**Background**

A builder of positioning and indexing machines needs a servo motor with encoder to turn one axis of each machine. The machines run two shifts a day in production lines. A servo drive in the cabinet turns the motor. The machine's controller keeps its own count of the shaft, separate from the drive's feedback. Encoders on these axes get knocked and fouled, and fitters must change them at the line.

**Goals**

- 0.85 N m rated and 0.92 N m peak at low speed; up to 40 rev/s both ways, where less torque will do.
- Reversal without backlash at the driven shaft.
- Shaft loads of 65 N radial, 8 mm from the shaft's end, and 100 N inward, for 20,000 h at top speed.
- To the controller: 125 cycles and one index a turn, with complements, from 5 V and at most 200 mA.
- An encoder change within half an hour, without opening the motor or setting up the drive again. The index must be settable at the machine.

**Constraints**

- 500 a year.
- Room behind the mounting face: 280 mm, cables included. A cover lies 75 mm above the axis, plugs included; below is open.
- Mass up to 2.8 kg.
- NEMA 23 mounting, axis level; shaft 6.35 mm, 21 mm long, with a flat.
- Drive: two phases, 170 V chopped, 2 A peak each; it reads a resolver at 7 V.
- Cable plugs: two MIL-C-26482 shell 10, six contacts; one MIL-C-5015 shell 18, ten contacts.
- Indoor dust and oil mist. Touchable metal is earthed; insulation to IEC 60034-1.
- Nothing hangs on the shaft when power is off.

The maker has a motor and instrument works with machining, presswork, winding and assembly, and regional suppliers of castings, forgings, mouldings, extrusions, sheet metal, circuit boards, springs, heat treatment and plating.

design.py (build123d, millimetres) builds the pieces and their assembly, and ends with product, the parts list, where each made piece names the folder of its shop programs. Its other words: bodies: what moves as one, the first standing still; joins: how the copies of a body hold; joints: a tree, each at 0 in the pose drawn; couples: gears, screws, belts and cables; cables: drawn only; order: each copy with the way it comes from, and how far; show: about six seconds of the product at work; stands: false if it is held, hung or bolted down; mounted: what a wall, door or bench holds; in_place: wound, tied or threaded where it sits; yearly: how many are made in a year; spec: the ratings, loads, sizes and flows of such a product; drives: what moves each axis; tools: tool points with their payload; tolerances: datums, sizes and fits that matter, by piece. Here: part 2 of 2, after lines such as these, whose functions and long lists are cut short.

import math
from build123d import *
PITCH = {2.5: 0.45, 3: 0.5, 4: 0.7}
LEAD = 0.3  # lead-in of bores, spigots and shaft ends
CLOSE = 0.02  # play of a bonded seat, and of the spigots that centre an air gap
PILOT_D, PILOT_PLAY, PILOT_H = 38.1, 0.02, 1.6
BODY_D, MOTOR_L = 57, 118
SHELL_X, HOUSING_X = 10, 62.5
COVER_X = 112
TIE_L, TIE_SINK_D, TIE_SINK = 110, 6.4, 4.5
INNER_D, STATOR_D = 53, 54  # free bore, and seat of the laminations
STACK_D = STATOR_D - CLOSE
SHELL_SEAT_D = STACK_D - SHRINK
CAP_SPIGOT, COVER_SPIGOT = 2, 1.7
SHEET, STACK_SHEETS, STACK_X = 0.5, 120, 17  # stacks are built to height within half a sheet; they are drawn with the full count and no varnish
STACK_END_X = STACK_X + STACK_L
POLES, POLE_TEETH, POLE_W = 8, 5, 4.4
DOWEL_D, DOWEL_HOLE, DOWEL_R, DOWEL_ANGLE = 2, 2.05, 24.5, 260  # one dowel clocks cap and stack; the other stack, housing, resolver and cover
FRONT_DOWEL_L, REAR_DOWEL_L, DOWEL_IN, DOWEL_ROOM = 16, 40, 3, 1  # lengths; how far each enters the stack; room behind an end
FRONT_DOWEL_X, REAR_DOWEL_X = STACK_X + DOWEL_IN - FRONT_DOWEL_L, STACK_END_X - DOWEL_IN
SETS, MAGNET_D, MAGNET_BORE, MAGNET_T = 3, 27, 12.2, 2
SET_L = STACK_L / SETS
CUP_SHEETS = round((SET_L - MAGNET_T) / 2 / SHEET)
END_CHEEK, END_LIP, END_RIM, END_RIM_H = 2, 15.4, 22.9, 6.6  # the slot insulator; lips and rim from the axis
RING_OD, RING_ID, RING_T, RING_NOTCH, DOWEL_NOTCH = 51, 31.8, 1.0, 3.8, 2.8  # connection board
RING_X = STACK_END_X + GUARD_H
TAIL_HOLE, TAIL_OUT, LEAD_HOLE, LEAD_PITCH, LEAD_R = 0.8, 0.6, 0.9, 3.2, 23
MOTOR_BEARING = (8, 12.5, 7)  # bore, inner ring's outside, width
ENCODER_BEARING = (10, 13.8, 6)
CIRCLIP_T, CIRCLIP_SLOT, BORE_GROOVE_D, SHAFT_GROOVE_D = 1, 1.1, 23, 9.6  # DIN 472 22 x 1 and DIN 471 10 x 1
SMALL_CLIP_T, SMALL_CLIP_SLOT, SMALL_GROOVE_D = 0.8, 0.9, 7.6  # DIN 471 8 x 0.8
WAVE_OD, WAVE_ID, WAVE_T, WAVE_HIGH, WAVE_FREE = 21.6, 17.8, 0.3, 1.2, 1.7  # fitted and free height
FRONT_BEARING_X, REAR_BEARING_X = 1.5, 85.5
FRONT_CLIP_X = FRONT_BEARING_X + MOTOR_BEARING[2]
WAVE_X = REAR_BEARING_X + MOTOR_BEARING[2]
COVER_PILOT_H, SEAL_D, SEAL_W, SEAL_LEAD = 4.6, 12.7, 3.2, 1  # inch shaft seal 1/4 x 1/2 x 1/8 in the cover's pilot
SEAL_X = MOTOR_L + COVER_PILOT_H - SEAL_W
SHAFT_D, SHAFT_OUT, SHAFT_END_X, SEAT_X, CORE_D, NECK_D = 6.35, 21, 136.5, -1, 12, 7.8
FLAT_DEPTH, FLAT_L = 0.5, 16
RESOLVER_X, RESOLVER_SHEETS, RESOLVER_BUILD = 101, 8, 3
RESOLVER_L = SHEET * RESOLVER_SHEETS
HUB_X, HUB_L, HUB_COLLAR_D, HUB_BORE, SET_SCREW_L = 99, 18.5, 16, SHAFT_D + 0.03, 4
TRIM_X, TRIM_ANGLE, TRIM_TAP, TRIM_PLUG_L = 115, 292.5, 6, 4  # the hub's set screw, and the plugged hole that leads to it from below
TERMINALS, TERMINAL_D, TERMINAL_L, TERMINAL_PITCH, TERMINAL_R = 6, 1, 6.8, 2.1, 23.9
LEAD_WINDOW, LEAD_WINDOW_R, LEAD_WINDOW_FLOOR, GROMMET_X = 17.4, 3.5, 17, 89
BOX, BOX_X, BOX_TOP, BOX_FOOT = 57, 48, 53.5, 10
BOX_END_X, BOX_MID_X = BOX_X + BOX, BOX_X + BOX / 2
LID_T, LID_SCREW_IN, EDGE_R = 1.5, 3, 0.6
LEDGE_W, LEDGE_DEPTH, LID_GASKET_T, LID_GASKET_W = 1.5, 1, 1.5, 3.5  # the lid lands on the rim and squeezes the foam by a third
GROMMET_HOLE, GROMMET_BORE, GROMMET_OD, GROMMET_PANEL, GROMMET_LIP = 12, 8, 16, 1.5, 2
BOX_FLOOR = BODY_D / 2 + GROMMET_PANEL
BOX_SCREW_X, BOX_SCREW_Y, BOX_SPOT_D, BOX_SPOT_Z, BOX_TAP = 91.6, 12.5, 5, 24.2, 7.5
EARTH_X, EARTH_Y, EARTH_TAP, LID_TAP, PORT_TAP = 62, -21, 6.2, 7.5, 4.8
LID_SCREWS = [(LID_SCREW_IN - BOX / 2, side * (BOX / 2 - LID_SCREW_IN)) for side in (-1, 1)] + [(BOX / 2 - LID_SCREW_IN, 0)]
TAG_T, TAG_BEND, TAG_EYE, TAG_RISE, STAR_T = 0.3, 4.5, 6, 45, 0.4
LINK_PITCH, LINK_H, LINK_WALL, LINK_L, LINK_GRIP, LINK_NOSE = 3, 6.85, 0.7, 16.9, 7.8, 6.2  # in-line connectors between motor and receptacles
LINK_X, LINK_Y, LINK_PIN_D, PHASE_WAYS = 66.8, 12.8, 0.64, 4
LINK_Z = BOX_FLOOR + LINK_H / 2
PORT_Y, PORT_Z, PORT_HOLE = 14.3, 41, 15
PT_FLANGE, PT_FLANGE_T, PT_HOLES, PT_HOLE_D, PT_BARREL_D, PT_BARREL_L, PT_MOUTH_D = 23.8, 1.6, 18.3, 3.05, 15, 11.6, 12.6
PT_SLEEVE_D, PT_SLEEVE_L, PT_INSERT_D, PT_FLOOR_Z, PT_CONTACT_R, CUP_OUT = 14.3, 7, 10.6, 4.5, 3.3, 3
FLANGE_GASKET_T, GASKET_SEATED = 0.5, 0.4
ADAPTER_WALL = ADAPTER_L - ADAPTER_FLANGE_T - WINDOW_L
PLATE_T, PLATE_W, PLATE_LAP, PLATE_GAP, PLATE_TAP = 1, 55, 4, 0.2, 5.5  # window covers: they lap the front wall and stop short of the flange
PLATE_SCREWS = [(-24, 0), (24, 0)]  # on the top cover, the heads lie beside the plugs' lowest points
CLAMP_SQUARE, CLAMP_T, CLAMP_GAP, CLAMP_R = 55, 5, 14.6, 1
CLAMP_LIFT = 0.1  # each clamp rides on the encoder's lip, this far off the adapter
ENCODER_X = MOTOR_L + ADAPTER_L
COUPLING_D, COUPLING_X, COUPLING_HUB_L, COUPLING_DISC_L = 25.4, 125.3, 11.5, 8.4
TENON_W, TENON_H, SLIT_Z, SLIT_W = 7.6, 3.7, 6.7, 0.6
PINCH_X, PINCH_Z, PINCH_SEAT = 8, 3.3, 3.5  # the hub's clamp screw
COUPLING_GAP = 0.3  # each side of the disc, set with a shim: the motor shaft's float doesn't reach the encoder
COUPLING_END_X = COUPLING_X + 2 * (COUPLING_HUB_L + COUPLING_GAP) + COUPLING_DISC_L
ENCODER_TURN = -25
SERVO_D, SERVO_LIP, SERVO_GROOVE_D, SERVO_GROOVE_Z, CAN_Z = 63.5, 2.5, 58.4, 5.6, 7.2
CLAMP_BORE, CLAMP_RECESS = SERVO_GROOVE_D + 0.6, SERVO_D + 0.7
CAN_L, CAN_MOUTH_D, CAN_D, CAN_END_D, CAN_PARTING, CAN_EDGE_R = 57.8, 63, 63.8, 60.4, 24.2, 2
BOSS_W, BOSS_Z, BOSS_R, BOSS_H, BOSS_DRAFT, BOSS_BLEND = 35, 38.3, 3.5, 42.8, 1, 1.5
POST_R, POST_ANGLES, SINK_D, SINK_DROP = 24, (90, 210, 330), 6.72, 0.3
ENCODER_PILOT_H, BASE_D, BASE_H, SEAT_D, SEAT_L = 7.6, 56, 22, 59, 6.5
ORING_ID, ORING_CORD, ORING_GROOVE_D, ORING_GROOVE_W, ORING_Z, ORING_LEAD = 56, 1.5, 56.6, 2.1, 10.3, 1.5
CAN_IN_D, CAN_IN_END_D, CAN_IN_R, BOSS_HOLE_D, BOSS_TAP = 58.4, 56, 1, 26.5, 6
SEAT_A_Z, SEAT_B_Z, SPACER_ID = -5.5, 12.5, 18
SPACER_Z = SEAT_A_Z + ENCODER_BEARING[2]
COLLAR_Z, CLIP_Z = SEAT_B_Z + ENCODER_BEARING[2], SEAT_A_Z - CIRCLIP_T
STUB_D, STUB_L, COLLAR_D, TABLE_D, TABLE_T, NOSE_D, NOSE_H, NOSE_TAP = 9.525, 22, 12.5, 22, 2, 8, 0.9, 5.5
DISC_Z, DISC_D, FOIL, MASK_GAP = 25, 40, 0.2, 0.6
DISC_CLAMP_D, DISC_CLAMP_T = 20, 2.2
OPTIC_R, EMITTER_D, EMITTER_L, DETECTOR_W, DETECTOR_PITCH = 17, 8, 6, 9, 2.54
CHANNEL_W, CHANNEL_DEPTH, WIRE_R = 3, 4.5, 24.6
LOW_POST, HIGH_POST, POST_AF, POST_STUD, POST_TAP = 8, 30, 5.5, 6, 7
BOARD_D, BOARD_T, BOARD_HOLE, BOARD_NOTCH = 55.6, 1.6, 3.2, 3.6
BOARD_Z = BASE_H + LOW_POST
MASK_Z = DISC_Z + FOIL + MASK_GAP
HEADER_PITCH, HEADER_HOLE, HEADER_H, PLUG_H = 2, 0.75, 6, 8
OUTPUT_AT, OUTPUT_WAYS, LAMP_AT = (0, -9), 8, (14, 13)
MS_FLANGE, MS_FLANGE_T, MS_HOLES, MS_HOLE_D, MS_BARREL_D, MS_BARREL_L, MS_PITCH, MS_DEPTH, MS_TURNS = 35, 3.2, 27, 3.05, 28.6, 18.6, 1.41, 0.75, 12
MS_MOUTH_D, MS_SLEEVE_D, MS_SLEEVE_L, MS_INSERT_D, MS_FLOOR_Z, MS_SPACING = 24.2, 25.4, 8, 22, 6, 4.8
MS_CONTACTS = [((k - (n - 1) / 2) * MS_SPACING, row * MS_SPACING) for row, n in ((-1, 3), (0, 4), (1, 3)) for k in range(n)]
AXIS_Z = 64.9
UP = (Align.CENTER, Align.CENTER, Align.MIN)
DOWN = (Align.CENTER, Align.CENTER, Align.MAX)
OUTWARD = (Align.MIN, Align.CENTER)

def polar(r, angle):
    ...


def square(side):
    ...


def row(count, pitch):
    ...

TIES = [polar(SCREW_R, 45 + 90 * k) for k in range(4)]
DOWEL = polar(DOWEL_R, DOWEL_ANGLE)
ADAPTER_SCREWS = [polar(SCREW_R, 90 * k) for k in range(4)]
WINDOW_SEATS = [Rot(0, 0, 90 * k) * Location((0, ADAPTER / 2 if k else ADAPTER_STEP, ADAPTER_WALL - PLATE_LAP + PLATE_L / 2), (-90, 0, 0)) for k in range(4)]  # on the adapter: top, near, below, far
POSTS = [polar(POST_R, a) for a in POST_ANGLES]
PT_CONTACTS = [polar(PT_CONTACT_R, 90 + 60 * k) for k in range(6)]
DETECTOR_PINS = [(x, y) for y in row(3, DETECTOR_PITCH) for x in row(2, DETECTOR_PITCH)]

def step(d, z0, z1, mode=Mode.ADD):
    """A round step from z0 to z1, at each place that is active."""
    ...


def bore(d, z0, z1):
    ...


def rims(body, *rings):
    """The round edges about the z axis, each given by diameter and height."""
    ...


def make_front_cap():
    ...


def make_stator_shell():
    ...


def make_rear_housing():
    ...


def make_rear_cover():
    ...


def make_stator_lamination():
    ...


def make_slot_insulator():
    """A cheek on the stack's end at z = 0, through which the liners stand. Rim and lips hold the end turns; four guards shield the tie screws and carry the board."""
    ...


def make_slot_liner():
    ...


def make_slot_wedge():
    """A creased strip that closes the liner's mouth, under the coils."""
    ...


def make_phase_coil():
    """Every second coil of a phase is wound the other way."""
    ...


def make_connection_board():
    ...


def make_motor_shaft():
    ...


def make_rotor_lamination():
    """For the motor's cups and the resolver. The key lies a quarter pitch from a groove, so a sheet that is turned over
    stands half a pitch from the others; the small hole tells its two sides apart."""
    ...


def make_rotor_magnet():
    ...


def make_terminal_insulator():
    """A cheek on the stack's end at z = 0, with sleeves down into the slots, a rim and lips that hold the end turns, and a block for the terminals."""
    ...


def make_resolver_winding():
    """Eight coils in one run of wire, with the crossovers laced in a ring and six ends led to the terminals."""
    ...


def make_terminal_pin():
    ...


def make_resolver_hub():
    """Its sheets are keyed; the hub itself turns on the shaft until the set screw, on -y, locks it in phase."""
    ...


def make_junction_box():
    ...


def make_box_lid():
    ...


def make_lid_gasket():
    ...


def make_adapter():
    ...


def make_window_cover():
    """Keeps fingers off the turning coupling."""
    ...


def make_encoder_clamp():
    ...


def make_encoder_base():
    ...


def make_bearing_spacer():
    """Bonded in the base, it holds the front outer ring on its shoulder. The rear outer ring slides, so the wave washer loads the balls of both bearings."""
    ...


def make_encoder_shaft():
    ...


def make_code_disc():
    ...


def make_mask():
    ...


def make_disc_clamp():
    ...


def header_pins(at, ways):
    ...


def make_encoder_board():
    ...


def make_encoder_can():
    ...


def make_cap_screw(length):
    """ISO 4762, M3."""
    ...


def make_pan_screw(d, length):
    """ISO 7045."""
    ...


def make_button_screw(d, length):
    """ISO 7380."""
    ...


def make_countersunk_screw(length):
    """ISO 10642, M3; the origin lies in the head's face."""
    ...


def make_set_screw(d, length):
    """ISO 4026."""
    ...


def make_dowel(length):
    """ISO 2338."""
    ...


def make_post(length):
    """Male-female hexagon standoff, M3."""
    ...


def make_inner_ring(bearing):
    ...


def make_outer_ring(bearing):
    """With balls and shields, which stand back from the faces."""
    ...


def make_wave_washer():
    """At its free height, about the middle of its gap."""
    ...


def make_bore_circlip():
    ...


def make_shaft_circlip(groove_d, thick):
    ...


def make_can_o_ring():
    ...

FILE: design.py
def make_shaft_seal():
    """Its back lies on z = 0; the lip is drawn as it sits on the shaft, and leans toward the dirt."""
    r, high = SHAFT_D / 2, (SEAL_D - SHAFT_D) / 2
    section = [(0.9, 0), (1, 0.12), (1, 1), (0.72, 1), (0.72, 0.3), (0.42, 0.3), (0.2, 0.9), (0, 0.85), (0, 0.7), (0.2, 0)]
    with BuildPart() as seal:
        with BuildSketch(Plane.XZ):
            Polygon(*[(r + across * high, along * SEAL_W) for across, along in section], align=None)
        revolve(axis=Axis.Z)
    return seal.part


def make_grommet():
    with BuildPart() as grommet:
        step(GROMMET_OD, 0, GROMMET_LIP)
        step(GROMMET_OD, -GROMMET_PANEL - GROMMET_LIP, -GROMMET_PANEL)
        fillet(grommet.edges().filter_by(GeomType.CIRCLE), 0.4 * GROMMET_LIP)
        step(GROMMET_HOLE, -GROMMET_PANEL, 0)
        bore(GROMMET_BORE, -GROMMET_PANEL - GROMMET_LIP, GROMMET_LIP)
        fillet(rims(grommet, (GROMMET_BORE, GROMMET_LIP), (GROMMET_BORE, -GROMMET_PANEL - GROMMET_LIP)), 0.2 * GROMMET_LIP)
    return grommet.part


def make_flange_gasket(side, holes, middle):
    with BuildPart() as gasket:
        with BuildSketch():
            RectangleRounded(side, side, (side - holes) / 2)
            Circle(middle / 2, mode=Mode.SUBTRACT)
            with Locations(square(holes)):
                Circle(BOARD_HOLE / 2, mode=Mode.SUBTRACT)
        extrude(amount=FLANGE_GASKET_T)
    return gasket.part


# ---- Bought: coupling
def make_coupling_hub(d):
    """The tenon lies along x; a screw along y pinches the slit collar."""
    with BuildPart() as hub:
        step(COUPLING_D, 0, COUPLING_HUB_L + TENON_H)
        with Locations([(0, side * (COUPLING_D + TENON_W) / 2, COUPLING_HUB_L) for side in (-1, 1)]):
            Box(COUPLING_D, COUPLING_D, TENON_H, align=UP, mode=Mode.SUBTRACT)
        chamfer(rims(hub, (COUPLING_D, 0)), LEAD)
        bore(d, 0, COUPLING_HUB_L)
        Box(COUPLING_D, SLIT_W, SLIT_Z, align=(Align.MIN, Align.CENTER, Align.MIN), mode=Mode.SUBTRACT)
        with Locations((-2, 0, SLIT_Z)):
            Box(COUPLING_D, COUPLING_D, SLIT_W, align=(Align.MIN, Align.CENTER, Align.MIN), mode=Mode.SUBTRACT)
        with Locations(Location((PINCH_X, 0, PINCH_Z), (-90, 0, 0))):
            bore(3, -COUPLING_D / 2, 0)
            bore(BOARD_HOLE, 0, PINCH_SEAT)
            bore(5.7, PINCH_SEAT, COUPLING_D / 2)
    return hub.part


def make_coupling_disc():
    with BuildPart() as disc:
        step(COUPLING_D, 0, COUPLING_DISC_L)
        Box(COUPLING_D, TENON_W, TENON_H + 0.1, align=UP, mode=Mode.SUBTRACT)
        with Locations((0, 0, COUPLING_DISC_L)):
            Box(TENON_W, COUPLING_D, TENON_H + 0.1, align=DOWN, mode=Mode.SUBTRACT)
    return disc.part


# ---- Bought: receptacles, with the back of the flange at z = 0
def make_bayonet_shell():
    top = PT_FLANGE_T + PT_BARREL_L
    with BuildPart() as shell:
        with BuildSketch():
            RectangleRounded(PT_FLANGE, PT_FLANGE, (PT_FLANGE - PT_HOLES) / 2)
            with Locations(square(PT_HOLES)):
                Circle(PT_HOLE_D / 2, mode=Mode.SUBTRACT)
        extrude(amount=PT_FLANGE_T)
        step(PT_BARREL_D + 1.2, PT_FLANGE_T, PT_FLANGE_T + 1)
        step(PT_BARREL_D, PT_FLANGE_T, top)
        step(PT_SLEEVE_D, -PT_SLEEVE_L, 0)
        chamfer(rims(shell, (PT_BARREL_D, top)), LEAD)
        with PolarLocations(0, 3, 30), Locations(Location((0, 0, top - 2.6), (0, 90, 0))):  # bayonet pins
            step(2, 0, PT_BARREL_D / 2 + 1.1)
        bore(PT_INSERT_D, -PT_SLEEVE_L, top)
        bore(PT_MOUTH_D, PT_FLOOR_Z, top)
        with Locations([Rot(0, 0, a) * Pos(PT_MOUTH_D / 2, 0, PT_FLOOR_Z) for a in (90, 195, 230, 305, 345)]):  # keyways
            Box(0.9, 1.3, PT_BARREL_L, align=UP, mode=Mode.SUBTRACT)
    return shell.part


def make_insert(d, back, face, contacts, hole):
    with BuildPart() as insert:
        step(d, -back, face)
        with Locations(contacts):
            bore(hole, -back, face)
    return insert.part


def make_pin_contact(d, back, face, tip):
    with BuildPart() as pin:
        step(d, face, tip)
        fillet(rims(pin, (d, tip)), 0.4 * d)
        step(d + 0.8, -back - CUP_OUT, face)
        bore(d + 0.35, -back - CUP_OUT, -back - 0.5)  # solder cup
    return pin.part


def make_socket_contact():
    face = PT_FLANGE_T + PT_BARREL_L - 2
    with BuildPart() as socket:
        step(1.8, -PT_SLEEVE_L - CUP_OUT, face)
        bore(1.35, -PT_SLEEVE_L - CUP_OUT, -PT_SLEEVE_L - 0.5)  # solder cup
        bore(1.05, face - 6, face)
    return socket.part


def make_threaded_shell():
    top, root = MS_FLANGE_T + MS_BARREL_L, MS_BARREL_D / 2 - MS_DEPTH
    start = top - 0.8 - MS_TURNS * MS_PITCH
    ridges = [(root + rise * MS_DEPTH, start + (k + along) * MS_PITCH) for k in range(MS_TURNS) for rise, along in ((0, 0.125), (1, 0.4375), (1, 0.5625), (0, 0.875))]
    with BuildPart() as shell:
        with BuildSketch():
            RectangleRounded(MS_FLANGE, MS_FLANGE, BOSS_R)
            with Locations(square(MS_HOLES)):
                Circle(MS_HOLE_D / 2, mode=Mode.SUBTRACT)
        extrude(amount=MS_FLANGE_T)
        with BuildSketch(Plane.XZ):  # the thread's turns as rings
            Polygon((0, 0), (root, 0), *ridges, (root, top - LEAD), (root - LEAD, top), (0, top), align=None)
        revolve(axis=Axis.Z)
        step(MS_SLEEVE_D, -MS_SLEEVE_L, 0)
        bore(MS_INSERT_D, -MS_SLEEVE_L, top)
        bore(MS_MOUTH_D, MS_FLOOR_Z, top)
        with Locations((0, MS_MOUTH_D / 2, MS_FLOOR_Z)):  # key
            Box(1.8, 2, MS_BARREL_L - 4, align=UP)
    return shell.part


# ---- Bought: small electric parts
def make_earth_tag():
    with BuildPart() as tag:
        step(5.5, 0, TAG_T)
        Box(TAG_BEND + 0.1, 3, TAG_T, align=(Align.MIN, Align.CENTER, Align.MIN))
        bore(BOARD_HOLE, 0, TAG_T)
        with BuildSketch(Plane(Location((TAG_BEND, 0, 0.05), (0, -TAG_RISE, 0)))):
            Rectangle(TAG_EYE, 3, align=OUTWARD)
            with Locations((TAG_EYE, 0)):
                Circle(1.5)
                Circle(0.7, mode=Mode.SUBTRACT)
        extrude(amount=TAG_T)
    return tag.part


def make_toothed_washer():
    with BuildPart() as washer:
        with BuildSketch():
            Circle(3)
            Circle(BOARD_HOLE / 2, mode=Mode.SUBTRACT)
            with PolarLocations(3, 8):
                Rectangle(1.4, 0.8, mode=Mode.SUBTRACT)
        extrude(amount=STAR_T)
    return washer.part


def make_emitter():
    with BuildPart() as emitter:
        with BuildSketch(Plane.XZ):
            with BuildLine():
                Polyline((0, EMITTER_L + 1.2), (0, 0), (EMITTER_D / 2, 0), (EMITTER_D / 2, EMITTER_L))
                TangentArc((0, EMITTER_L + 1.2), (EMITTER_D / 2, EMITTER_L), tangent=(1, 0))  # collimating lens
            make_face()
        revolve(axis=Axis.Z)
    return emitter.part


def make_detector():
    """Its window looks down; z = 0 is the board's underside."""
    with BuildPart() as detector:
        Box(DETECTOR_W, DETECTOR_W, BOARD_Z - MASK_Z - FOIL, align=DOWN)
        with Locations(DETECTOR_PINS):
            step(0.5, 0, BOARD_T + 1)
    return detector.part


def make_header(ways):
    long = (ways - 1) * HEADER_PITCH + 3.9
    with BuildPart() as header:
        with Locations((0, -0.55)):
            Box(long, 4.5, HEADER_H, align=UP)
            with Locations((0, 0, 1.5)):
                Box(long - 1, 3.5, HEADER_H, align=UP, mode=Mode.SUBTRACT)
        with Locations((0, 1.5, 1.5)):  # keyway
            Box(long - 4.9, 1, HEADER_H, align=UP, mode=Mode.SUBTRACT)
        with Locations(header_pins((0, 0), ways)):
            step(0.5, -BOARD_T - 1, HEADER_H - 1)
    return header.part


def make_plug(ways):
    long = (ways - 1) * HEADER_PITCH + 3.9
    with BuildPart() as plug:
        with Locations((0, -0.55, 1.5)):
            Box(long - 1.1, 3.4, PLUG_H - 1.5, align=UP)
        with Locations((0, 1.35, 1.5)):  # key
            Box(long - 5, 0.7, PLUG_H - 1.5, align=UP)
        with Locations(header_pins((0, 0), ways)):
            bore(0.5, 0, HEADER_H)
            bore(1.2, HEADER_H, PLUG_H)
    return plug.part


def link_contacts(ways):
    return [(x, y) for y in row(2, LINK_PITCH) for x in row(ways // 2, LINK_PITCH)]


def link_outline(ways, inset=0):
    """An in-line connector's section; inside its wall, one corner is cut off as a key."""
    with BuildSketch() as outline:
        Rectangle(LINK_H + (ways // 2 - 2) * LINK_PITCH - 2 * inset, LINK_H - 2 * inset)
        if inset:
            chamfer(outline.vertices().group_by(Axis.Y)[-1].sort_by(Axis.X)[-1], inset + LEAD)
    return outline.sketch


def make_link_socket(ways):
    """Its mouth lies at z = 0."""
    body, mouth = link_outline(ways), link_outline(ways, LINK_WALL)
    with BuildPart() as socket:
        extrude(body, amount=LINK_L)
        extrude(mouth, amount=LINK_NOSE + 0.1, mode=Mode.SUBTRACT)
        with Locations(link_contacts(ways)):
            step(LINK_PIN_D, 1, LINK_NOSE + 1)
            bore(1.4, LINK_L - 2, LINK_L)
    return socket.part


def make_link_plug(ways):
    body, nose = link_outline(ways), link_outline(ways, LINK_WALL + 0.05)
    with BuildPart() as plug:
        extrude(body, amount=-LINK_GRIP)
        extrude(nose, amount=LINK_NOSE)
        with Locations(link_contacts(ways)):
            bore(LINK_PIN_D, 0, LINK_NOSE)
            bore(1.4, -LINK_GRIP, 2 - LINK_GRIP)
    return plug.part


# ---- Places
def station(x, turn=0):
    """On the axis at x: z along the axis, y up, turned about the axis."""
    return Plane((x, 0, AXIS_Z), x_dir=(0, 1, 0), z_dir=(1, 0, 0)).location * Rot(0, 0, turn)


def level(x, y, z):
    """Upright, z above the axis."""
    return Pos(x, y, AXIS_Z + z)


BACK = Rot(0, 180, 0)
ENCODER = station(ENCODER_X, ENCODER_TURN)
BOSS_FACE = ENCODER * Location((0, -BOSS_H, CAN_Z + BOSS_Z), (90, 0, 0))
MS_PLACE = BOSS_FACE * Pos(0, 0, GASKET_SEATED)
PORTS = [station(BOX_END_X + GASKET_SEATED) * Pos(side * PORT_Y, PORT_Z) for side in (-1, 1)]
MOTOR_HUB = station(COUPLING_X, 180)
ENCODER_HUB = station(COUPLING_END_X, 270) * BACK
PINCH = Location((PINCH_X, PINCH_SEAT, PINCH_Z), (-90, 0, 0))
EARTH = level(EARTH_X, EARTH_Y, BOX_FLOOR)
BOX_SEATS = [level(BOX_SCREW_X, side * BOX_SCREW_Y, BOX_FLOOR) for side in (-1, 1)]
LID_SEATS = [level(BOX_MID_X + x, y, BOX_TOP + LID_T) for x, y in LID_SCREWS]
TIE_SEATS = [station(MOTOR_L - TIE_SINK) * Pos(*at) for at in TIES]
LINKS = [station(LINK_X) * Pos(side * LINK_Y, LINK_Z) for side in (-1, 1)]
TRIM = station(TRIM_X, TRIM_ANGLE) * Rot(0, 90, 0)
RESOLVER_TURN = TRIM_ANGLE + 90
BOARD_TOP = ENCODER * Pos(0, 0, BOARD_Z + BOARD_T)


def cup_places():
    """The sheets of two cups a set; those of a south cup are turned over. Neighbouring sets meet with like poles."""
    for k in range(SETS):
        for start, over in ((k * SET_L, k % 2), ((k + 1) * SET_L - CUP_SHEETS * SHEET, (k + 1) % 2)):
            for n in range(CUP_SHEETS):
                yield station(STACK_X + start + (n + over) * SHEET) * Rot(0, 180 * over, 0)


if __name__ == "__main__":
    lamination, slot_insulator, liner, coil = make_stator_lamination(), make_slot_insulator(), make_slot_liner(), make_phase_coil()
    wheel, magnet, wedge = make_rotor_lamination(), make_rotor_magnet(), make_slot_wedge()
    terminal, terminal_insulator = make_terminal_pin(), make_terminal_insulator()
    motor_inner, motor_outer = make_inner_ring(MOTOR_BEARING), make_outer_ring(MOTOR_BEARING)
    encoder_inner, encoder_outer = make_inner_ring(ENCODER_BEARING), make_outer_ring(ENCODER_BEARING)
    wave, clamp, bayonet = make_wave_washer(), make_encoder_clamp(), make_bayonet_shell()
    tie, box_screw, adapter_screw, hub_screw = make_cap_screw(TIE_L), make_cap_screw(12), make_cap_screw(16), make_cap_screw(10)
    pan, small_pan, button, sunk = make_pan_screw(3, 8), make_pan_screw(2.5, 6), make_button_screw(4, 12), make_countersunk_screw(8)
    low_post, high_post, flange_screw = make_post(LOW_POST), make_post(HIGH_POST), make_button_screw(3, 8)
    window_cover, cover_screw = make_window_cover(), make_button_screw(3, 6)
    port_gasket, star = make_flange_gasket(PT_FLANGE, PT_HOLES, PORT_HOLE), make_toothed_washer()
    power_pin, socket = make_pin_contact(1, PT_SLEEVE_L, PT_FLOOR_Z, PT_FLOOR_Z + 7), make_socket_contact()
    signal_pin = make_pin_contact(1.6, MS_SLEEVE_L, MS_FLOOR_Z, MS_FLOOR_Z + 10)
    assembly = Compound(children=[
        station(0) * make_front_cap(),  # Front cap-1
        station(SHELL_X) * make_stator_shell(),  # Stator shell-1
        station(HOUSING_X) * make_rear_housing(),  # Rear housing-1
        station(COVER_X) * make_rear_cover(),  # Rear cover-1
        *[seat * Pos(0, 0, STAR_T) * tie for seat in TIE_SEATS],  # Tie screw
        station(FRONT_DOWEL_X) * Pos(*DOWEL) * make_dowel(FRONT_DOWEL_L),  # Front dowel-1
        station(REAR_DOWEL_X) * Pos(*DOWEL) * make_dowel(REAR_DOWEL_L),  # Rear dowel-1
        station(SEAL_X) * make_shaft_seal(),  # Shaft seal-1
        TRIM * Pos(0, 0, BODY_D / 2 - LEAD) * make_set_screw(4, TRIM_PLUG_L),  # Trim plug-1
        *[station(STACK_X + k * SHEET) * lamination for k in range(STACK_SHEETS)],  # Stator lamination
        *[station(RESOLVER_X + k * SHEET) * lamination for k in range(RESOLVER_SHEETS)],  # Stator lamination
        *[place * slot_insulator for place in (station(STACK_X) * BACK, station(STACK_END_X))],  # Slot insulator
        *[station(STACK_X - END_CHEEK, k * 360 / POLES) * liner for k in range(POLES)],  # Slot liner
        *[station(STACK_X - END_CHEEK, k * 360 / POLES) * wedge for k in range(POLES)],  # Slot wedge
        *[station(STACK_X, k * 360 / POLES) * coil for k in range(POLES)],  # Phase coil
        station(RING_X) * make_connection_board(),  # Connection board-1
        station(0) * make_motor_shaft(),  # Motor shaft-1
        *[place * wheel for place in cup_places()],  # Rotor lamination
        *[station(STACK_X + (k + 0.5) * SET_L - MAGNET_T / 2) * magnet for k in range(SETS)],  # Rotor magnet
        *[station(x) * motor_inner for x in (FRONT_BEARING_X, REAR_BEARING_X)],  # Motor bearing inner
        *[station(x) * motor_outer for x in (FRONT_BEARING_X, REAR_BEARING_X)],  # Motor bearing outer
        station(FRONT_BEARING_X - SMALL_CLIP_T) * make_shaft_circlip(SMALL_GROOVE_D, SMALL_CLIP_T),  # Motor circlip-1
        station(FRONT_CLIP_X) * make_bore_circlip(),  # Bore circlip-1
        *[place * wave for place in (station(WAVE_X), ENCODER * Pos(0, 0, SEAT_B_Z - WAVE_HIGH))],  # Wave washer
        *[place * terminal_insulator for place in (station(RESOLVER_X) * BACK, station(RESOLVER_X + RESOLVER_L))],  # Terminal insulator
        *[station(RESOLVER_X - TERMINAL_L) * Pos(x, TERMINAL_R) * terminal for x in row(TERMINALS, TERMINAL_PITCH)],  # Terminal pin
        station(RESOLVER_X) * make_resolver_winding(),  # Resolver winding-1
        station(HUB_X, RESOLVER_TURN) * make_resolver_hub(),  # Resolver hub-1
        *[station(RESOLVER_X + k * SHEET, RESOLVER_TURN) * wheel for k in range(RESOLVER_SHEETS)],  # Rotor lamination
        TRIM * Pos(0, 0, SHAFT_D / 2 + SET_SCREW_L) * make_set_screw(3, SET_SCREW_L),  # Set screw-1
        level(BOX_MID_X, 0, 0) * make_junction_box(),  # Junction box-1
        level(GROMMET_X, 0, BOX_FLOOR) * make_grommet(),  # Grommet-1
        *[seat * star for seat in (EARTH, *BOX_SEATS, *LID_SEATS, *TIE_SEATS)],  # Toothed washer
        *[seat * Pos(0, 0, STAR_T) * box_screw for seat in BOX_SEATS],  # Box screw
        EARTH * Pos(0, 0, STAR_T) * make_earth_tag(),  # Earth tag-1
        EARTH * Pos(0, 0, STAR_T + TAG_T) * make_pan_screw(3, 6),  # Earth screw-1
        LINKS[0] * make_link_socket(PHASE_WAYS),  # Phase socket-1
        LINKS[0] * make_link_plug(PHASE_WAYS),  # Phase plug-1
        LINKS[1] * make_link_socket(TERMINALS),  # Feedback socket-1
        LINKS[1] * make_link_plug(TERMINALS),  # Feedback plug-1
        level(BOX_MID_X, 0, BOX_TOP - LEDGE_DEPTH) * make_lid_gasket(),  # Lid gasket-1
        level(BOX_MID_X, 0, BOX_TOP) * make_box_lid(),  # Box lid-1
        *[seat * Pos(0, 0, STAR_T) * pan for seat in LID_SEATS],  # Lid screw
        *[port * Pos(0, 0, -GASKET_SEATED) * port_gasket for port in PORTS],  # Receptacle gasket
        PORTS[0] * bayonet,  # Power receptacle-1
        PORTS[0] * make_insert(PT_INSERT_D, PT_SLEEVE_L, PT_FLOOR_Z, PT_CONTACTS, 1.8),  # Power insert-1
        *[PORTS[0] * Pos(*at) * power_pin for at in PT_CONTACTS],  # Power pin
        PORTS[1] * bayonet,  # Resolver receptacle-1
        PORTS[1] * make_insert(PT_INSERT_D, PT_SLEEVE_L, PT_FLANGE_T + PT_BARREL_L - 0.6, PT_CONTACTS, 1.8),  # Resolver insert-1
        *[PORTS[1] * Pos(*at) * socket for at in PT_CONTACTS],  # Resolver socket
        *[port * Pos(*at, PT_FLANGE_T) * small_pan for port in PORTS for at in square(PT_HOLES)],  # Receptacle screw
        station(MOTOR_L) * make_adapter(),  # Adapter-1
        *[station(MOTOR_L + ADAPTER_WALL) * Pos(*at) * adapter_screw for at in ADAPTER_SCREWS],  # Adapter screw
        *[station(MOTOR_L) * seat * window_cover for seat in WINDOW_SEATS],  # Window cover
        *[station(MOTOR_L) * seat * Pos(*at, PLATE_T) * cover_screw for seat in WINDOW_SEATS for at in PLATE_SCREWS],  # Cover screw
        MOTOR_HUB * make_coupling_hub(SHAFT_D),  # Motor hub-1
        station(COUPLING_X + COUPLING_HUB_L + COUPLING_GAP) * make_coupling_disc(),  # Coupling disc-1
        ENCODER_HUB * make_coupling_hub(STUB_D),  # Encoder hub-1
        *[hub * PINCH * hub_screw for hub in (MOTOR_HUB, ENCODER_HUB)],  # Hub screw
        *[station(ENCODER_X + CLAMP_LIFT, turn) * clamp for turn in (0, 180)],  # Encoder clamp
        *[station(ENCODER_X + CLAMP_LIFT + CLAMP_T) * Pos(*at) * button for at in square(CLAMP_SQUARE)],  # Clamp screw
        ENCODER * make_encoder_base(),  # Encoder base-1
        *[ENCODER * Pos(0, 0, z) * encoder_inner for z in (SEAT_A_Z, SEAT_B_Z)],  # Encoder bearing inner
        *[ENCODER * Pos(0, 0, z) * encoder_outer for z in (SEAT_A_Z, SEAT_B_Z)],  # Encoder bearing outer
        ENCODER * Pos(0, 0, SPACER_Z) * make_bearing_spacer(),  # Bearing spacer-1
        station(ENCODER_X) * make_encoder_shaft(),  # Encoder shaft-1
        ENCODER * Pos(0, 0, CLIP_Z) * make_shaft_circlip(SHAFT_GROOVE_D, CIRCLIP_T),  # Encoder circlip-1
        ENCODER * Pos(0, 0, DISC_Z) * make_code_disc(),  # Code disc-1
        ENCODER * Pos(0, 0, DISC_Z + FOIL) * make_disc_clamp(),  # Disc clamp-1
        ENCODER * Pos(0, 0, DISC_Z + FOIL + DISC_CLAMP_T) * make_button_screw(3, 6),  # Disc screw-1
        ENCODER * Pos(OPTIC_R, 0, BASE_H - EMITTER_L) * make_emitter(),  # Emitter-1
        ENCODER * Pos(0, 0, MASK_Z) * make_mask(),  # Mask-1
        ENCODER * Pos(OPTIC_R, 0, BOARD_Z) * make_detector(),  # Detector-1
        *[ENCODER * Rot(0, 0, a) * Pos(POST_R, 0, BASE_H) * low_post for a in POST_ANGLES],  # Board post
        ENCODER * Pos(0, 0, BOARD_Z) * make_encoder_board(),  # Encoder board-1
        *[BOARD_TOP * Rot(0, 0, a) * Pos(POST_R, 0) * high_post for a in POST_ANGLES],  # Can post
        BOARD_TOP * Pos(*OUTPUT_AT) * make_header(OUTPUT_WAYS),  # Output header-1
        BOARD_TOP * Pos(*OUTPUT_AT) * make_plug(OUTPUT_WAYS),  # Output plug-1
        BOARD_TOP * Pos(*LAMP_AT) * make_header(2),  # Emitter header-1
        BOARD_TOP * Pos(*LAMP_AT) * make_plug(2),  # Emitter plug-1
        ENCODER * Pos(0, 0, ORING_Z) * make_can_o_ring(),  # Can O-ring-1
        ENCODER * Pos(0, 0, CAN_Z) * make_encoder_can(),  # Encoder can-1
        *[ENCODER * Pos(*at, CAN_Z + CAN_L - SINK_DROP) * sunk for at in POSTS],  # Can screw
        BOSS_FACE * make_flange_gasket(MS_FLANGE - 1, MS_HOLES, BOSS_HOLE_D + 1.5),  # Boss gasket-1
        MS_PLACE * make_threaded_shell(),  # Encoder receptacle-1
        MS_PLACE * make_insert(MS_INSERT_D, MS_SLEEVE_L, MS_FLOOR_Z, MS_CONTACTS, 2.4),  # Encoder insert-1
        *[MS_PLACE * Pos(*at) * signal_pin for at in MS_CONTACTS],  # Encoder pin
        *[MS_PLACE * Pos(*at, MS_FLANGE_T) * flange_screw for at in square(MS_HOLES)],  # Flange screw
    ])


# ---- The product
def copies(name, last, first=1):
    return [f"{name}-{k}" for k in range(first, last + 1)]


def made(name, material, finish):
    return {name: {"folder": name.lower().replace(" ", "_"), "material": material, "finish": finish}}


def bought(name, what, finish=None, material=None, grams=None, **more):
    entry = {"bought": what, "finish": finish, "material": material, "grams": grams, **more}
    return {name: {key: value for key, value in entry.items() if value}}


def m3(start, end, male=False):
    return {"male": male, "d": 3, "pitch": PITCH[3], "from": start, "to": end}


def post_threads(length):
    return [m3([0, 0, 0], [0, 0, -POST_STUD], True), m3([0, 0, length], [0, 0, length - POST_STUD])]


def put(names, way=(1, 0, 0), travel=20, **more):
    return {"put": [names] if isinstance(names, str) else names, "from": list(way), "travel": travel, **more}


def point(place, *at):
    return [round(v, 3) for v in (place * Pos(*at)).position]


def heading(place, *way):
    return [round(v, 4) for v in ((place * Pos(*way)).position - place.position).normalized()]


def wire(d, colour, place, *stops):
    """A lead through points, each with its heading, given in the coordinates of place."""
    return {"d": d, "finish": f"{colour} plastic", "through": [["case", point(place, *at), heading(place, *way)] for at, way in stops]}


AXIS = level(0, 0, 0)
CUP_X = BOX_END_X + GASKET_SEATED - PT_SLEEVE_L - CUP_OUT
REAR, FRONT, TOP, NEAR, FAR = (1, 0, 0), (-1, 0, 0), (0, 0, 1), (0, -1, 0), (0, 1, 0)


def box_loop(rise, side, contact, over=0):
    """From above the grommet, forward over a plug, and round into its back; the lower row takes the wider loop. over lifts it across other leads."""
    y, z, back = side * LINK_Y + contact[0], LINK_Z + contact[1], LINK_X - LINK_GRIP
    r = 5.5 - contact[1]
    return [((*rise, z + 2 * r + over - 5), TOP), ((rise[0] - 5, rise[1], z + 2 * r + over), FRONT), ((back, y, z + 2 * r), FRONT), ((back - r, y, z + r), (0, 0, -1)), ((back, y, z), REAR)]


def pigtail(d, colour, side, contact, cup):
    """From a socket's back to its receptacle's solder cup."""
    return wire(d, colour, AXIS, ((LINK_X + LINK_L, side * LINK_Y + contact[0], LINK_Z + contact[1]), REAR), ((CUP_X, side * PORT_Y + PT_CONTACTS[cup][0], PORT_Z + PT_CONTACTS[cup][1]), REAR))

def phase_leads():
    rises = [(GROMMET_X - 0.4, -2.8), (GROMMET_X - 1, -0.9), (GROMMET_X - 1, 0.9), (GROMMET_X - 0.4, 2.8)]
    contacts = sorted(link_contacts(PHASE_WAYS))
    for y, rise, contact, cup, colour in zip(row(PHASE_WAYS, LEAD_PITCH), rises, contacts, (3, 0, 4, 5), ("red", "black", "white", "blue")):
        yield wire(1.2, colour, AXIS, ((RING_X + RING_T, y, LEAD_R), (1, -y / 10, 0)), ((*rise, BODY_D / 2 - 1.5), TOP), *box_loop(rise, -1, contact))
        yield pigtail(1.2, colour, -1, contact, cup)


def resolver_leads():
    colours, contacts = ("brown", "white", "red", "black", "yellow", "blue"), sorted(link_contacts(TERMINALS))
    for y, contact, cup, colour in zip(row(TERMINALS, TERMINAL_PITCH), contacts, (2, 1, 3, 0, 4, 5), colours):
        rise, start = (GROMMET_X + 2.6 - 0.22 * abs(y), 0.48 * y), (RESOLVER_X - TERMINAL_L, y, TERMINAL_R)
        yield wire(0.7, colour, AXIS, (start, (rise[0] - start[0], rise[1] - y, 0.8)), ((*rise, BODY_D / 2 - 1.5), TOP), *box_loop(rise, 1, contact, 5))
        yield pigtail(0.7, colour, 1, contact, cup)


def earth_lead():
    run, up = polar(TAG_EYE, TAG_RISE)
    y, z = PT_CONTACTS[2][0] - PORT_Y, PT_CONTACTS[2][1] + PORT_Z
    eye = (EARTH_X + TAG_BEND + run, EARTH_Y, BOX_FLOOR + STAR_T + TAG_T + up)
    return wire(1.2, "green", AXIS, (eye, (1, 0, 0.6)), ((CUP_X - 6, y, z), REAR), ((CUP_X, y, z), REAR))


def output_leads():
    """With a loop that lets the receptacle out of the boss for soldering."""
    top, cups = BOARD_Z + BOARD_T + PLUG_H, -(BOSS_H + GASKET_SEATED - MS_SLEEVE_L - CUP_OUT)
    colours = ("red", "brown", "green", "grey", "pink", "yellow", "violet", "black")
    for (x, y), contact, colour in zip(header_pins(OUTPUT_AT, OUTPUT_WAYS), (3, 7, 0, 4, 5, 2, 9, 6), colours):
        across, z = MS_CONTACTS[contact][0], CAN_Z + BOSS_Z + MS_CONTACTS[contact][1]
        yield wire(0.9, colour, ENCODER, ((x, y, top), TOP), ((x, y + 6, top + 6), FAR), ((x, y + 20, top + 6), FAR), ((x, y + 26, top + 12), TOP),
                   ((x, y + 20, top + 18), NEAR), ((x, y + 6, top + 18), NEAR), ((across, cups + 2, z), NEAR), ((across, cups, z), NEAR))


def emitter_leads():
    top, floor = BOARD_Z + BOARD_T + PLUG_H, BASE_H - CHANNEL_DEPTH + 1
    for (x, y), side, colour in zip(header_pins(LAMP_AT, 2), (-0.5, 0.5), ("red", "black")):
        yield wire(0.8, colour, ENCODER, ((OPTIC_R + EMITTER_D / 2, side, floor), REAR), ((WIRE_R, side, BASE_H), TOP), ((WIRE_R, side, top), TOP),
                   (((WIRE_R + x) / 2, (side + y) / 2, top + 8), (x - WIRE_R, y - side, 0)), ((x, y, top), (0, 0, -1)))


STACK, RESOLVER_STACK = copies("Stator lamination", STACK_SHEETS), copies("Stator lamination", STACK_SHEETS + RESOLVER_SHEETS, STACK_SHEETS + 1)
CUPS = [copies("Rotor lamination", (k + 1) * CUP_SHEETS, k * CUP_SHEETS + 1) for k in range(2 * SETS)]
ROTOR_STACK = [sheet for cup in CUPS for sheet in cup]
WHEELS, MAGNETS = copies("Rotor lamination", len(ROTOR_STACK) + RESOLVER_SHEETS, len(ROTOR_STACK) + 1), copies("Rotor magnet", SETS)
LINERS, WEDGES, COILS, PINS = copies("Slot liner", POLES), copies("Slot wedge", POLES), copies("Phase coil", POLES), copies("Terminal pin", TERMINALS)
POWER_PORT = ["Power receptacle-1", "Power insert-1", *copies("Power pin", 6)]
RESOLVER_PORT = ["Resolver receptacle-1", "Resolver insert-1", *copies("Resolver socket", 6)]
ENCODER_PORT = ["Encoder receptacle-1", "Encoder insert-1", *copies("Encoder pin", len(MS_CONTACTS))]
LOCKED = [("Set screw-1", "Resolver hub-1"), ("Hub screw-1", "Motor hub-1"), ("Hub screw-2", "Encoder hub-1"), ("Disc screw-1", "Encoder shaft-1"),
          ("Trim plug-1", "Rear cover-1"), *((screw, "Rear cover-1") for screw in copies("Adapter screw", 4)),
          *((screw, "Adapter-1") for screw in copies("Clamp screw", 4) + copies("Cover screw", 8)), *((screw, "Encoder can-1") for screw in copies("Can screw", 3))]
OUT_OF_BOSS, OUT_OF_TRIM = heading(BOSS_FACE, 0, 0, 1), heading(TRIM, 0, 0, 1)
ALUMINIUM, STAINLESS, IRON, FOIL_STEEL = "aluminium 6061-T6", "stainless steel 303", "electrical steel M400-50A", "stainless spring steel 301"
PT_PINS = "bayonet receptacle MIL-C-26482 PT02A-10-6P, 6 pins, 600 V, 7.5 A"
PT_SOCKETS = "bayonet receptacle MIL-C-26482 PT02A-10-6S, 6 sockets, 600 V, 7.5 A"
MS_PINS = "threaded receptacle MIL-C-5015 MS3102A-18-1P, 10 pins, 13 A"
FORMER = "PA6-GF30 V0"
BLACK, OLIVE = "blackened steel", "#6b6954 paint"
HUB_THREAD = [m3([PINCH_X, -SLIT_W / 2, PINCH_Z], [PINCH_X, -9, PINCH_Z])]

product = {
    "name": "Servo motor with encoder",
    "yearly": 500,
    "pieces": {
        **made("Front cap", ALUMINIUM, "black paint"),
        **made("Stator shell", "mild steel S235", "black paint"),
        **made("Rear housing", ALUMINIUM, "black paint"),
        **made("Rear cover", ALUMINIUM, "black paint"),
        **made("Stator lamination", IRON, "grey steel"),
        **made("Slot insulator", FORMER, "white plastic"),
        **made("Terminal insulator", "PA6", "white plastic"),
        **made("Connection board", "FR4", "green plastic"),
        **made("Motor shaft", STAINLESS, "stainless steel"),
        **made("Rotor lamination", IRON, "grey steel"),
        **made("Resolver hub", STAINLESS, "stainless steel"),
        **made("Junction box", ALUMINIUM, "black paint"),
        **made("Box lid", "aluminium 5052-H32", "black paint"),
        **made("Lid gasket", "foam", "black rubber"),  # closed-cell EPDM
        **made("Adapter", ALUMINIUM, "aluminium"),
        **made("Window cover", "aluminium 5052-H32", "aluminium"),  # bare, on the bare adapter
        **made("Encoder clamp", "structural steel S355", "zinc steel"),
        **made("Encoder base", ALUMINIUM, "aluminium"),
        **made("Bearing spacer", ALUMINIUM, "aluminium"),
        **made("Encoder shaft", STAINLESS, "stainless steel"),
        **made("Code disc", FOIL_STEEL, "stainless steel"),
        **made("Mask", FOIL_STEEL, "stainless steel"),
        **made("Disc clamp", ALUMINIUM, "aluminium"),
        **made("Encoder board", "FR4", "green plastic"),
        **made("Encoder can", "aluminium A380", "aluminium"),
        **bought("Slot liner", "preformed slot liner, aramid paper 0.25, class 220, 8 kV", "#d9cfae plastic", "aramid paper", 0.4, flexible=True),
        **bought("Slot wedge", "preformed slot wedge, aramid paper 0.25, class 220, 8 kV", "#d9cfae plastic", "aramid paper", 0.12, flexible=True),
        **bought("Phase coil", "enamelled copper wire 0.5, class 155, 40 turns, 2 A", "copper", "copper", 11),  # only the wire is bought; the windings are drawn solid
        **bought("Resolver winding", "enamelled copper wire 0.12, class 155, three windings, 7 V", "copper", "copper", 16),
        **bought("Terminal pin", "terminal pin 1 x 6, tinned brass", "tinned", "brass", 0.04),
        **bought("Rotor magnet", f"ring magnet {MAGNET_D} x {MAGNET_BORE} x {MAGNET_T}, samarium cobalt, magnetised along", "nickel", "samarium cobalt", 7.6),
        **bought("Motor bearing inner", "BEARING 608"),
        **bought("Motor bearing outer", "BEARING 608"),
        **bought("Encoder bearing inner", "BEARING 6900"),
        **bought("Encoder bearing outer", "BEARING 6900"),
        **bought("Bore circlip", "bore circlip DIN 472 22 x 1, groove 23 x 1.1", "blackened spring steel", "spring steel", 1.01),
        **bought("Motor circlip", "shaft circlip DIN 471 8 x 0.8, groove 7.6 x 0.9", "blackened spring steel", "spring steel", 0.24),
        **bought("Encoder circlip", "shaft circlip DIN 471 10 x 1, groove 9.6 x 1.1", "blackened spring steel", "spring steel", 0.43),
        **bought("Wave washer", "wave spring washer for bearing 608, 21.6 x 17.8 x 0.3, free height 1.7, 30 N at 1.2", "bright steel", "spring steel", 0.28, flexible=True),
        **bought("Tie screw", f"through bolt M3 x {TIE_L}, socket head", BLACK, "steel", 6.6, threads=[m3([0, 0, 18 - TIE_L], [0, 0, -TIE_L], True)]),
        **bought("Front dowel", f"ISO2338 {DOWEL_D}x{FRONT_DOWEL_L}"),
        **bought("Rear dowel", f"ISO2338 {DOWEL_D}x{REAR_DOWEL_L}"),
        **bought("Set screw", f"ISO4026 M3x{SET_SCREW_L}", BLACK),
        **bought("Trim plug", f"ISO4026 M4x{TRIM_PLUG_L}", BLACK),
        **bought("Box screw", "ISO4762 M3x12", BLACK),
        **bought("Adapter screw", "ISO4762 M3x16", BLACK),
        **bought("Hub screw", "ISO4762 M3x10", BLACK),
        **bought("Earth screw", "ISO7045 M3x6"),
        **bought("Lid screw", "ISO7045 M3x8", BLACK),
        **bought("Receptacle screw", "ISO7045 M2.5x6", BLACK),
        **bought("Flange screw", "ISO7380 M3x8", "stainless steel"),
        **bought("Clamp screw", "ISO7380 M4x12", BLACK),
        **bought("Cover screw", "ISO7380 M3x6", BLACK),
        **bought("Disc screw", "ISO7380 M3x6"),
        **bought("Can screw", "ISO10642 M3x8", "stainless steel"),
        **bought("Board post", "male-female hexagon standoff M3 x 8 + 6, 5.5 across flats, brass", "brass", "brass", 1.8, threads=post_threads(LOW_POST)),
        **bought("Can post", "male-female hexagon standoff M3 x 30 + 6, 5.5 across flats, brass", "brass", "brass", 6.7, threads=post_threads(HIGH_POST)),
        **bought("Grommet", "rubber grommet for a 12 mm hole, 12 x 8, 1.5 mm panel", "black rubber", "rubber", 0.8, flexible=True),
        **bought("Shaft seal", f"rotary shaft seal {SHAFT_D} x {SEAL_D} x {SEAL_W}, springless grease lip, nbr", "black rubber", "rubber NBR", 0.6),
        **bought("Can O-ring", f"ORING {ORING_ID}x{ORING_CORD}"),
        **bought("Receptacle gasket", "flange gasket for shell size 10, 0.5 thick", "black rubber", "rubber CR", 0.4),
        **bought("Boss gasket", "flange gasket for shell size 18, 0.5 thick", "black rubber", "rubber CR", 0.6),
        **bought("Earth tag", "solder tag M3, tail bent up 45 deg", "tinned", "brass, tinned", 0.1),
        **bought("Toothed washer", "toothed lock washer DIN 6797 A 3.2", "zinc steel", "spring steel", 0.05),
        **bought("Motor hub", "Oldham coupling clamp hub 25.4, bore 6.35, 4.7 N m", "aluminium", "aluminium", 15, threads=HUB_THREAD),
        **bought("Encoder hub", "Oldham coupling clamp hub 25.4, bore 9.525, 4.7 N m", "aluminium", "aluminium", 14, threads=HUB_THREAD),
        **bought("Coupling disc", "Oldham coupling disc 25.4, acetal", "black plastic", "acetal (POM)", 4),
        **bought("Power receptacle", PT_PINS, OLIVE, "aluminium", 5.5),
        **bought("Power insert", PT_PINS, "black plastic", "phenolic", 1.3),
        **bought("Power pin", PT_PINS, "gold", "brass", 0.3),
        **bought("Resolver receptacle", PT_SOCKETS, OLIVE, "aluminium", 5.5),
        **bought("Resolver insert", PT_SOCKETS, "dark grey plastic", "phenolic", 2.1),
        **bought("Resolver socket", PT_SOCKETS, "gold", "brass", 0.4),
        **bought("Encoder receptacle", MS_PINS, "#b3ab8f metal", "aluminium", 19),
        **bought("Encoder insert", MS_PINS, "blue plastic", "phenolic", 8),
        **bought("Encoder pin", MS_PINS, "silver", "brass", 0.7),
        **bought("Phase socket", "keyed in-line socket, 3 mm pitch, 4 ways, 600 V, 5 A", "black plastic", "PA6", 1.1),
        **bought("Phase plug", "keyed in-line plug, 3 mm pitch, 4 ways, 600 V, 5 A", "black plastic", "PA6", 0.9),
        **bought("Feedback socket", "keyed in-line socket, 3 mm pitch, 6 ways, 5 A", "black plastic", "PA6", 1.6),
        **bought("Feedback plug", "keyed in-line plug, 3 mm pitch, 6 ways, 5 A", "black plastic", "PA6", 1.3),
        **bought("Emitter", "infrared LED 870 nm, 1.5 V, 25 mA, with collimating lens and flying leads", "clear", "epoxy", 0.6),
        **bought("Detector", "photodiode array, five fields, common cathode, 6 pins", "black plastic", "epoxy", 0.7),
        **bought("Output header", "JST PH header, 8 ways, 2 A", "white plastic", "PA6", 0.5),
        **bought("Output plug", "JST PH plug, 8 ways, 2 A", "white plastic", "PA6", 0.5),
        **bought("Emitter header", "JST PH header, 2 ways, 2 A", "white plastic", "PA6", 0.15),
        **bought("Emitter plug", "JST PH plug, 2 ways, 2 A", "white plastic", "PA6", 0.15),
    },
    "bodies": {
        "case": ["Front cap-1"],
        "rotor": ["Motor shaft-1", *ROTOR_STACK, *MAGNETS, *copies("Motor bearing inner", 2), "Motor circlip-1", "Resolver hub-1", *WHEELS, "Set screw-1", "Motor hub-1", "Hub screw-1", "Coupling disc-1"],
        "encoder rotor": ["Encoder shaft-1", *copies("Encoder bearing inner", 2), "Encoder circlip-1", "Code disc-1", "Disc clamp-1", "Disc screw-1", "Encoder hub-1", "Hub screw-2"],
    },
    "joins": [
        *[[a, b, "glue"] for stack in (STACK, RESOLVER_STACK, *CUPS, WHEELS) for a, b in zip(stack, stack[1:])],  # bonding varnish
        *[[sheet, "Stator shell-1", "press"] for sheet in STACK[:90:15]],
        *[[sheet, "Rear housing-1", "glue"] for sheet in RESOLVER_STACK[::7]],
        *[[sheet, "Resolver hub-1", "glue"] for sheet in WHEELS[::7]],
        ["Front dowel-1", "Front cap-1", "press"],
        ["Rear dowel-1", "Rear housing-1", "press"],
        ["Shaft seal-1", "Rear cover-1", "press"],
        *[[f"{name} insulator-{k}", sheet, "glue"] for name, stack in (("Slot", STACK), ("Terminal", RESOLVER_STACK)) for k, sheet in ((1, stack[0]), (2, stack[-1]))],  # impregnating varnish
        *[[liner, STACK[STACK_SHEETS // 2], "glue"] for liner in LINERS],
        *[[wedge, liner, "glue"] for wedge, liner in zip(WEDGES, LINERS)],
        *[[coil, f"Slot insulator-{k}", "glue"] for coil in COILS for k in (1, 2)],
        *[[coil, "Connection board-1", "solder"] for coil in COILS],
        ["Resolver winding-1", "Terminal insulator-1", "glue"],
        *[[pin, "Terminal insulator-1", "glue"] for pin in PINS],
        *[[pin, "Resolver winding-1", "solder"] for pin in PINS],
        *[[cup[k], "Motor shaft-1", "glue"] for cup in CUPS for k in (0, -1)],  # all sheets are turned against one flank of the keyway while this cures
        *[[MAGNETS[k // 2], cup[k % 2 - 1], "glue"] for k, cup in enumerate(CUPS)],
        *[[f"{unit} bearing inner-{k}", f"{unit} shaft-1", how] for unit, how in (("Motor", "press"), ("Encoder", "glue")) for k in (1, 2)],
        ["Motor hub-1", "Motor shaft-1", "clamp"],
        ["Encoder hub-1", "Encoder shaft-1", "clamp"],
        ["Bore circlip-1", "Front cap-1", "snap"],
        ["Bearing spacer-1", "Encoder base-1", "glue"],  # retaining compound
        *[[f"{unit} circlip-1", f"{unit} shaft-1", "snap"] for unit in ("Motor", "Encoder")],
        *[[screw, part, "glue"] for screw, part in LOCKED],  # thread locker, which also seals the plug and the can's screws
        ["Junction box-1", "Rear housing-1", "glue"],  # silicone sealant in the saddle, round the lead window
        ["Emitter-1", "Encoder base-1", "glue"],
        ["Mask-1", "Detector-1", "glue"],
        *[[part, "Encoder board-1", "solder"] for part in ("Detector-1", "Output header-1", "Emitter header-1")],
        *[[f"{name} plug-1", f"{name} header-1", "press"] for name in ("Output", "Emitter")],  # a friction lock that pulls apart by hand
        *[[f"{name} plug-1", f"{name} socket-1", "press"] for name in ("Phase", "Feedback")],  # the same
        *[[f"{name} socket-1", "Junction box-1", "glue"] for name in ("Phase", "Feedback")],  # a dab of silicone
    ],
    "joints": [
        {"name": "shaft", "type": "hinge", "on": "case", "moves": "rotor", "at": [0, 0, AXIS_Z], "axis": [1, 0, 0]},
        {"name": "encoder", "type": "hinge", "on": "case", "moves": "encoder rotor", "at": [ENCODER_X, 0, AXIS_Z], "axis": [1, 0, 0]},
    ],
    "couples": [{"follows": "encoder", "drive": "shaft", "ratio": 1, "between": ["Encoder hub-1", "Coupling disc-1"]}],
    # The torque is an estimate for low speed; it falls toward the top speed
    "drives": [{"joint": "shaft", "by": [STACK[STACK_SHEETS // 2], CUPS[3][0]], "rated": 0.85, "peak": 0.92, "speed": 14400, "brake": False}],
    "tools": [{"on": "Motor shaft-1", "at": [-SHAFT_OUT + FLAT_L / 2, 0, AXIS_Z], "payload_kg": 6.6}],  # the shaft's radial load of 65 N
    # Motor rail: from the external drive, 170 V chopped, 2 A peak a phase, which is 8.6 W in the cold copper. The drive is fused, and trips on overcurrent and on I2t.
    # Power receptacle -> four 0.35 mm2 leads -> phase socket and plug -> four leads -> connection board -> 2 x 4 coils.
    # Earth: power receptacle -> green lead -> tag under the earth screw; toothed washers bite through the paint to box, housing and lid, and from the cover to the tie screws.
    # These clamp cover, housing, shell and cap on their unpainted faces, and the shell grips the stack's bare outside.
    # The machine's stop button cuts the drive; there is no brake.
    # Resolver: from the drive, 7 V AC, 30 mA. Resolver receptacle -> feedback socket and plug -> three twisted pairs (excitation, sine, cosine) -> six terminals -> winding.
    # Encoder rail: from the controller, 5 V, 200 mA. Threaded receptacle -> eight leads (supply, common, A, B, index and complements) -> output plug
    # -> fuse, comparators and line driver; emitter plug -> two leads -> emitter; the detector is soldered to the board.
    "cables": [*phase_leads(), earth_lead(), *resolver_leads(), *output_leads(), *emitter_leads()],
    "order": [
        put("Front cap-1"),
        put(["Motor bearing inner-1", "Motor bearing outer-1"]),
        put("Bore circlip-1"),
        put("Front dowel-1"),
        {"group": "stator", "steps": [  # the sheets are stacked on pins, pressed to height and baked; the stack is ground outside, and honed once it is in the shell
            *[put(sheet, travel=5) for sheet in STACK],
            put(LINERS, travel=65),
            put("Slot insulator-1", FRONT),
            put("Slot insulator-2"),
            {"put": COILS, "in_place": "wound"},
            put(WEDGES, travel=70),
            put("Connection board-1"),
            put("Stator shell-1", FRONT, 60)]},
        put("@stator"),
        {"group": "rotor", "steps": [  # it is ground between its centres before the bearing goes on
            put("Motor shaft-1"),
            *[put(name, travel=130) for k in range(SETS) for name in (*CUPS[2 * k], MAGNETS[k], *CUPS[2 * k + 1])],
            put(["Motor bearing inner-2", "Motor bearing outer-2"], travel=60)]},
        put("@rotor", travel=110),
        put("Motor circlip-1", FRONT, 30),
        put("Wave washer-1", travel=50),
        {"group": "housing", "steps": [put("Rear housing-1"), put("Rear dowel-1", travel=45)]},
        put("@housing", travel=80),
        {"group": "resolver stator", "steps": [
            *[put(sheet, travel=5) for sheet in RESOLVER_STACK],
            put("Terminal insulator-1", FRONT),
            put("Terminal insulator-2"),
            put(PINS, FRONT),
            {"put": ["Resolver winding-1"], "in_place": "wound"}]},
        put("@resolver stator", travel=50),
        {"group": "resolver rotor", "steps": [put("Resolver hub-1"), *[put(sheet, FRONT) for sheet in reversed(WHEELS)]]},
        put("@resolver rotor", travel=45),
        put("Rear cover-1", travel=30),
        put(copies("Toothed washer", 10, 7)),
        put(copies("Tie screw", 4), travel=120),
        put("Shaft seal-1"),
        # Phasing, on the closed motor: the key in the loose set screw holds the hub, the drive steps the shaft to the angle that the resolver reads, and the screw is locked
        put("Set screw-1", OUT_OF_TRIM, 30),
        put("Trim plug-1", OUT_OF_TRIM),
        {"group": "box", "steps": [put("Junction box-1"), put("Grommet-1", TOP, 30)]},
        put("@box", TOP, 30),
        put(copies("Toothed washer", 3), TOP, 30),
        put(copies("Box screw", 2), TOP, 40),
        put(copies("Receptacle gasket", 2)),
        # Each receptacle comes wired, and its socket and the earth tag pass its hole ahead of it; the motor's crimped leads latch in their plugs above the grommet
        put(POWER_PORT),
        put(RESOLVER_PORT),
        put(copies("Receptacle screw", 8)),
        put("Earth tag-1", TOP, 30),
        put("Earth screw-1", TOP, 35),
        put(["Phase socket-1", "Feedback socket-1"], TOP, 30),
        {"put": ["Phase plug-1", "Feedback plug-1"], "path": [[-LINK_NOSE - LEAD, 0, 0], [0, 0, 30]]},
        put("Lid gasket-1", TOP),
        put("Box lid-1", TOP),
        put(copies("Toothed washer", 6, 4), TOP),
        put(copies("Lid screw", 3), TOP),
        put("Motor hub-1"),
        put("Hub screw-1", heading(MOTOR_HUB, 0, 1, 0)),
        put("Adapter-1", travel=30),
        put(copies("Adapter screw", 4), travel=70),
        put("Coupling disc-1", travel=50),
        {"group": "encoder", "steps": [
            put("Encoder base-1"),
            put(["Encoder bearing inner-1", "Encoder bearing outer-1"], travel=35),
            put("Bearing spacer-1", travel=30),
            put("Wave washer-2"),
            put(["Encoder bearing inner-2", "Encoder bearing outer-2"]),
            put("Encoder shaft-1", travel=60),
            put("Encoder circlip-1", FRONT, 30),
            put("Emitter-1"),
            put("Code disc-1"),
            put("Disc clamp-1"),
            put("Disc screw-1"),
            put(copies("Board post", 3)),
            {"group": "board", "steps": [put("Encoder board-1"), put(["Output header-1", "Emitter header-1"]), put("Detector-1", FRONT), put("Mask-1", FRONT)]},
            put("@board"),
            put(copies("Can post", 3)),
            put(["Output plug-1", "Emitter plug-1"]),
            put("Can O-ring-1", travel=60),
            put("Encoder hub-1", FRONT)]},
        put("@encoder", travel=45),
        put("Encoder clamp-1", TOP, 35),
        put("Encoder clamp-2", (0, 0, -1), 35),
        put(copies("Clamp screw", 4), travel=80),
        put("Hub screw-2", heading(ENCODER_HUB, 0, 1, 0), 45),
        *[move for k, way in enumerate((TOP, NEAR, (0, 0, -1), FAR), 1) for move in (put(f"Window cover-{k}", way), put(copies("Cover screw", 2 * k, 2 * k - 1), way))],
        put("Encoder can-1", travel=65),
        put(copies("Can screw", 3)),
        put("Boss gasket-1", OUT_OF_BOSS),
        put(ENCODER_PORT, OUT_OF_BOSS),
        put(copies("Flange screw", 4), OUT_OF_BOSS, 35),
    ],
    "show": [
        {"move": {"shaft": 90}, "seconds": 0.8},
        {"move": {"shaft": 180}, "seconds": 0.8},
        {"move": {"shaft": 900}, "seconds": 2.4, "steady": True},
        {"move": {"shaft": 0}, "seconds": 2},
    ],
    "stands": False,
    "mounted": ["Front cap-1"],
    "tolerances": {
        # The shell's grip holds and earths the stack; its front bore and the cap's spigot centre the air gap
        "Stator shell": {"features": [{"at": [SHELL_SEAT_D / 2, 0, (HOUSING_X - SHELL_X) / 2], "size": "JS7"}, {"at": [INNER_D / 2, 0, CAP_SPIGOT / 2], "size": "JS7"}]},
        "Stator lamination": {"features": [{"at": [STACK_D / 2, 0, SHEET / 2], "size": "h6"}]},
        "Front cap": {"features": [{"at": [(INNER_D - CLOSE) / 2, 0, SHELL_X + CAP_SPIGOT / 2], "size": "js7"},
                                   {"at": [(PILOT_D - PILOT_PLAY) / 2, 0, -PILOT_H / 2], "size": "js7"}]},  # NEMA 23 pilot
        # The recess sets how far the screws bend each clamp
        "Encoder clamp": {"features": [{"at": [0, (CLAMP_BORE + CLAMP_RECESS) / 4, SERVO_LIP - CLAMP_LIFT], "place": 0.03}]},
    },
    "spec": {
        "grams": 2400,
        "size": [ENCODER_X + CAN_Z + CAN_L + SHAFT_OUT, None, None],
        "mates": [["Front cap-1", "NEMA 23"]],
        "loads": [{"joint": "shaft", "newton_metres": 0.92}, {"on": "Motor shaft-1", "newtons": 100, "way": [1, 0, 0], "at": [-SHAFT_OUT, 0, AXIS_Z]}],
    },
}
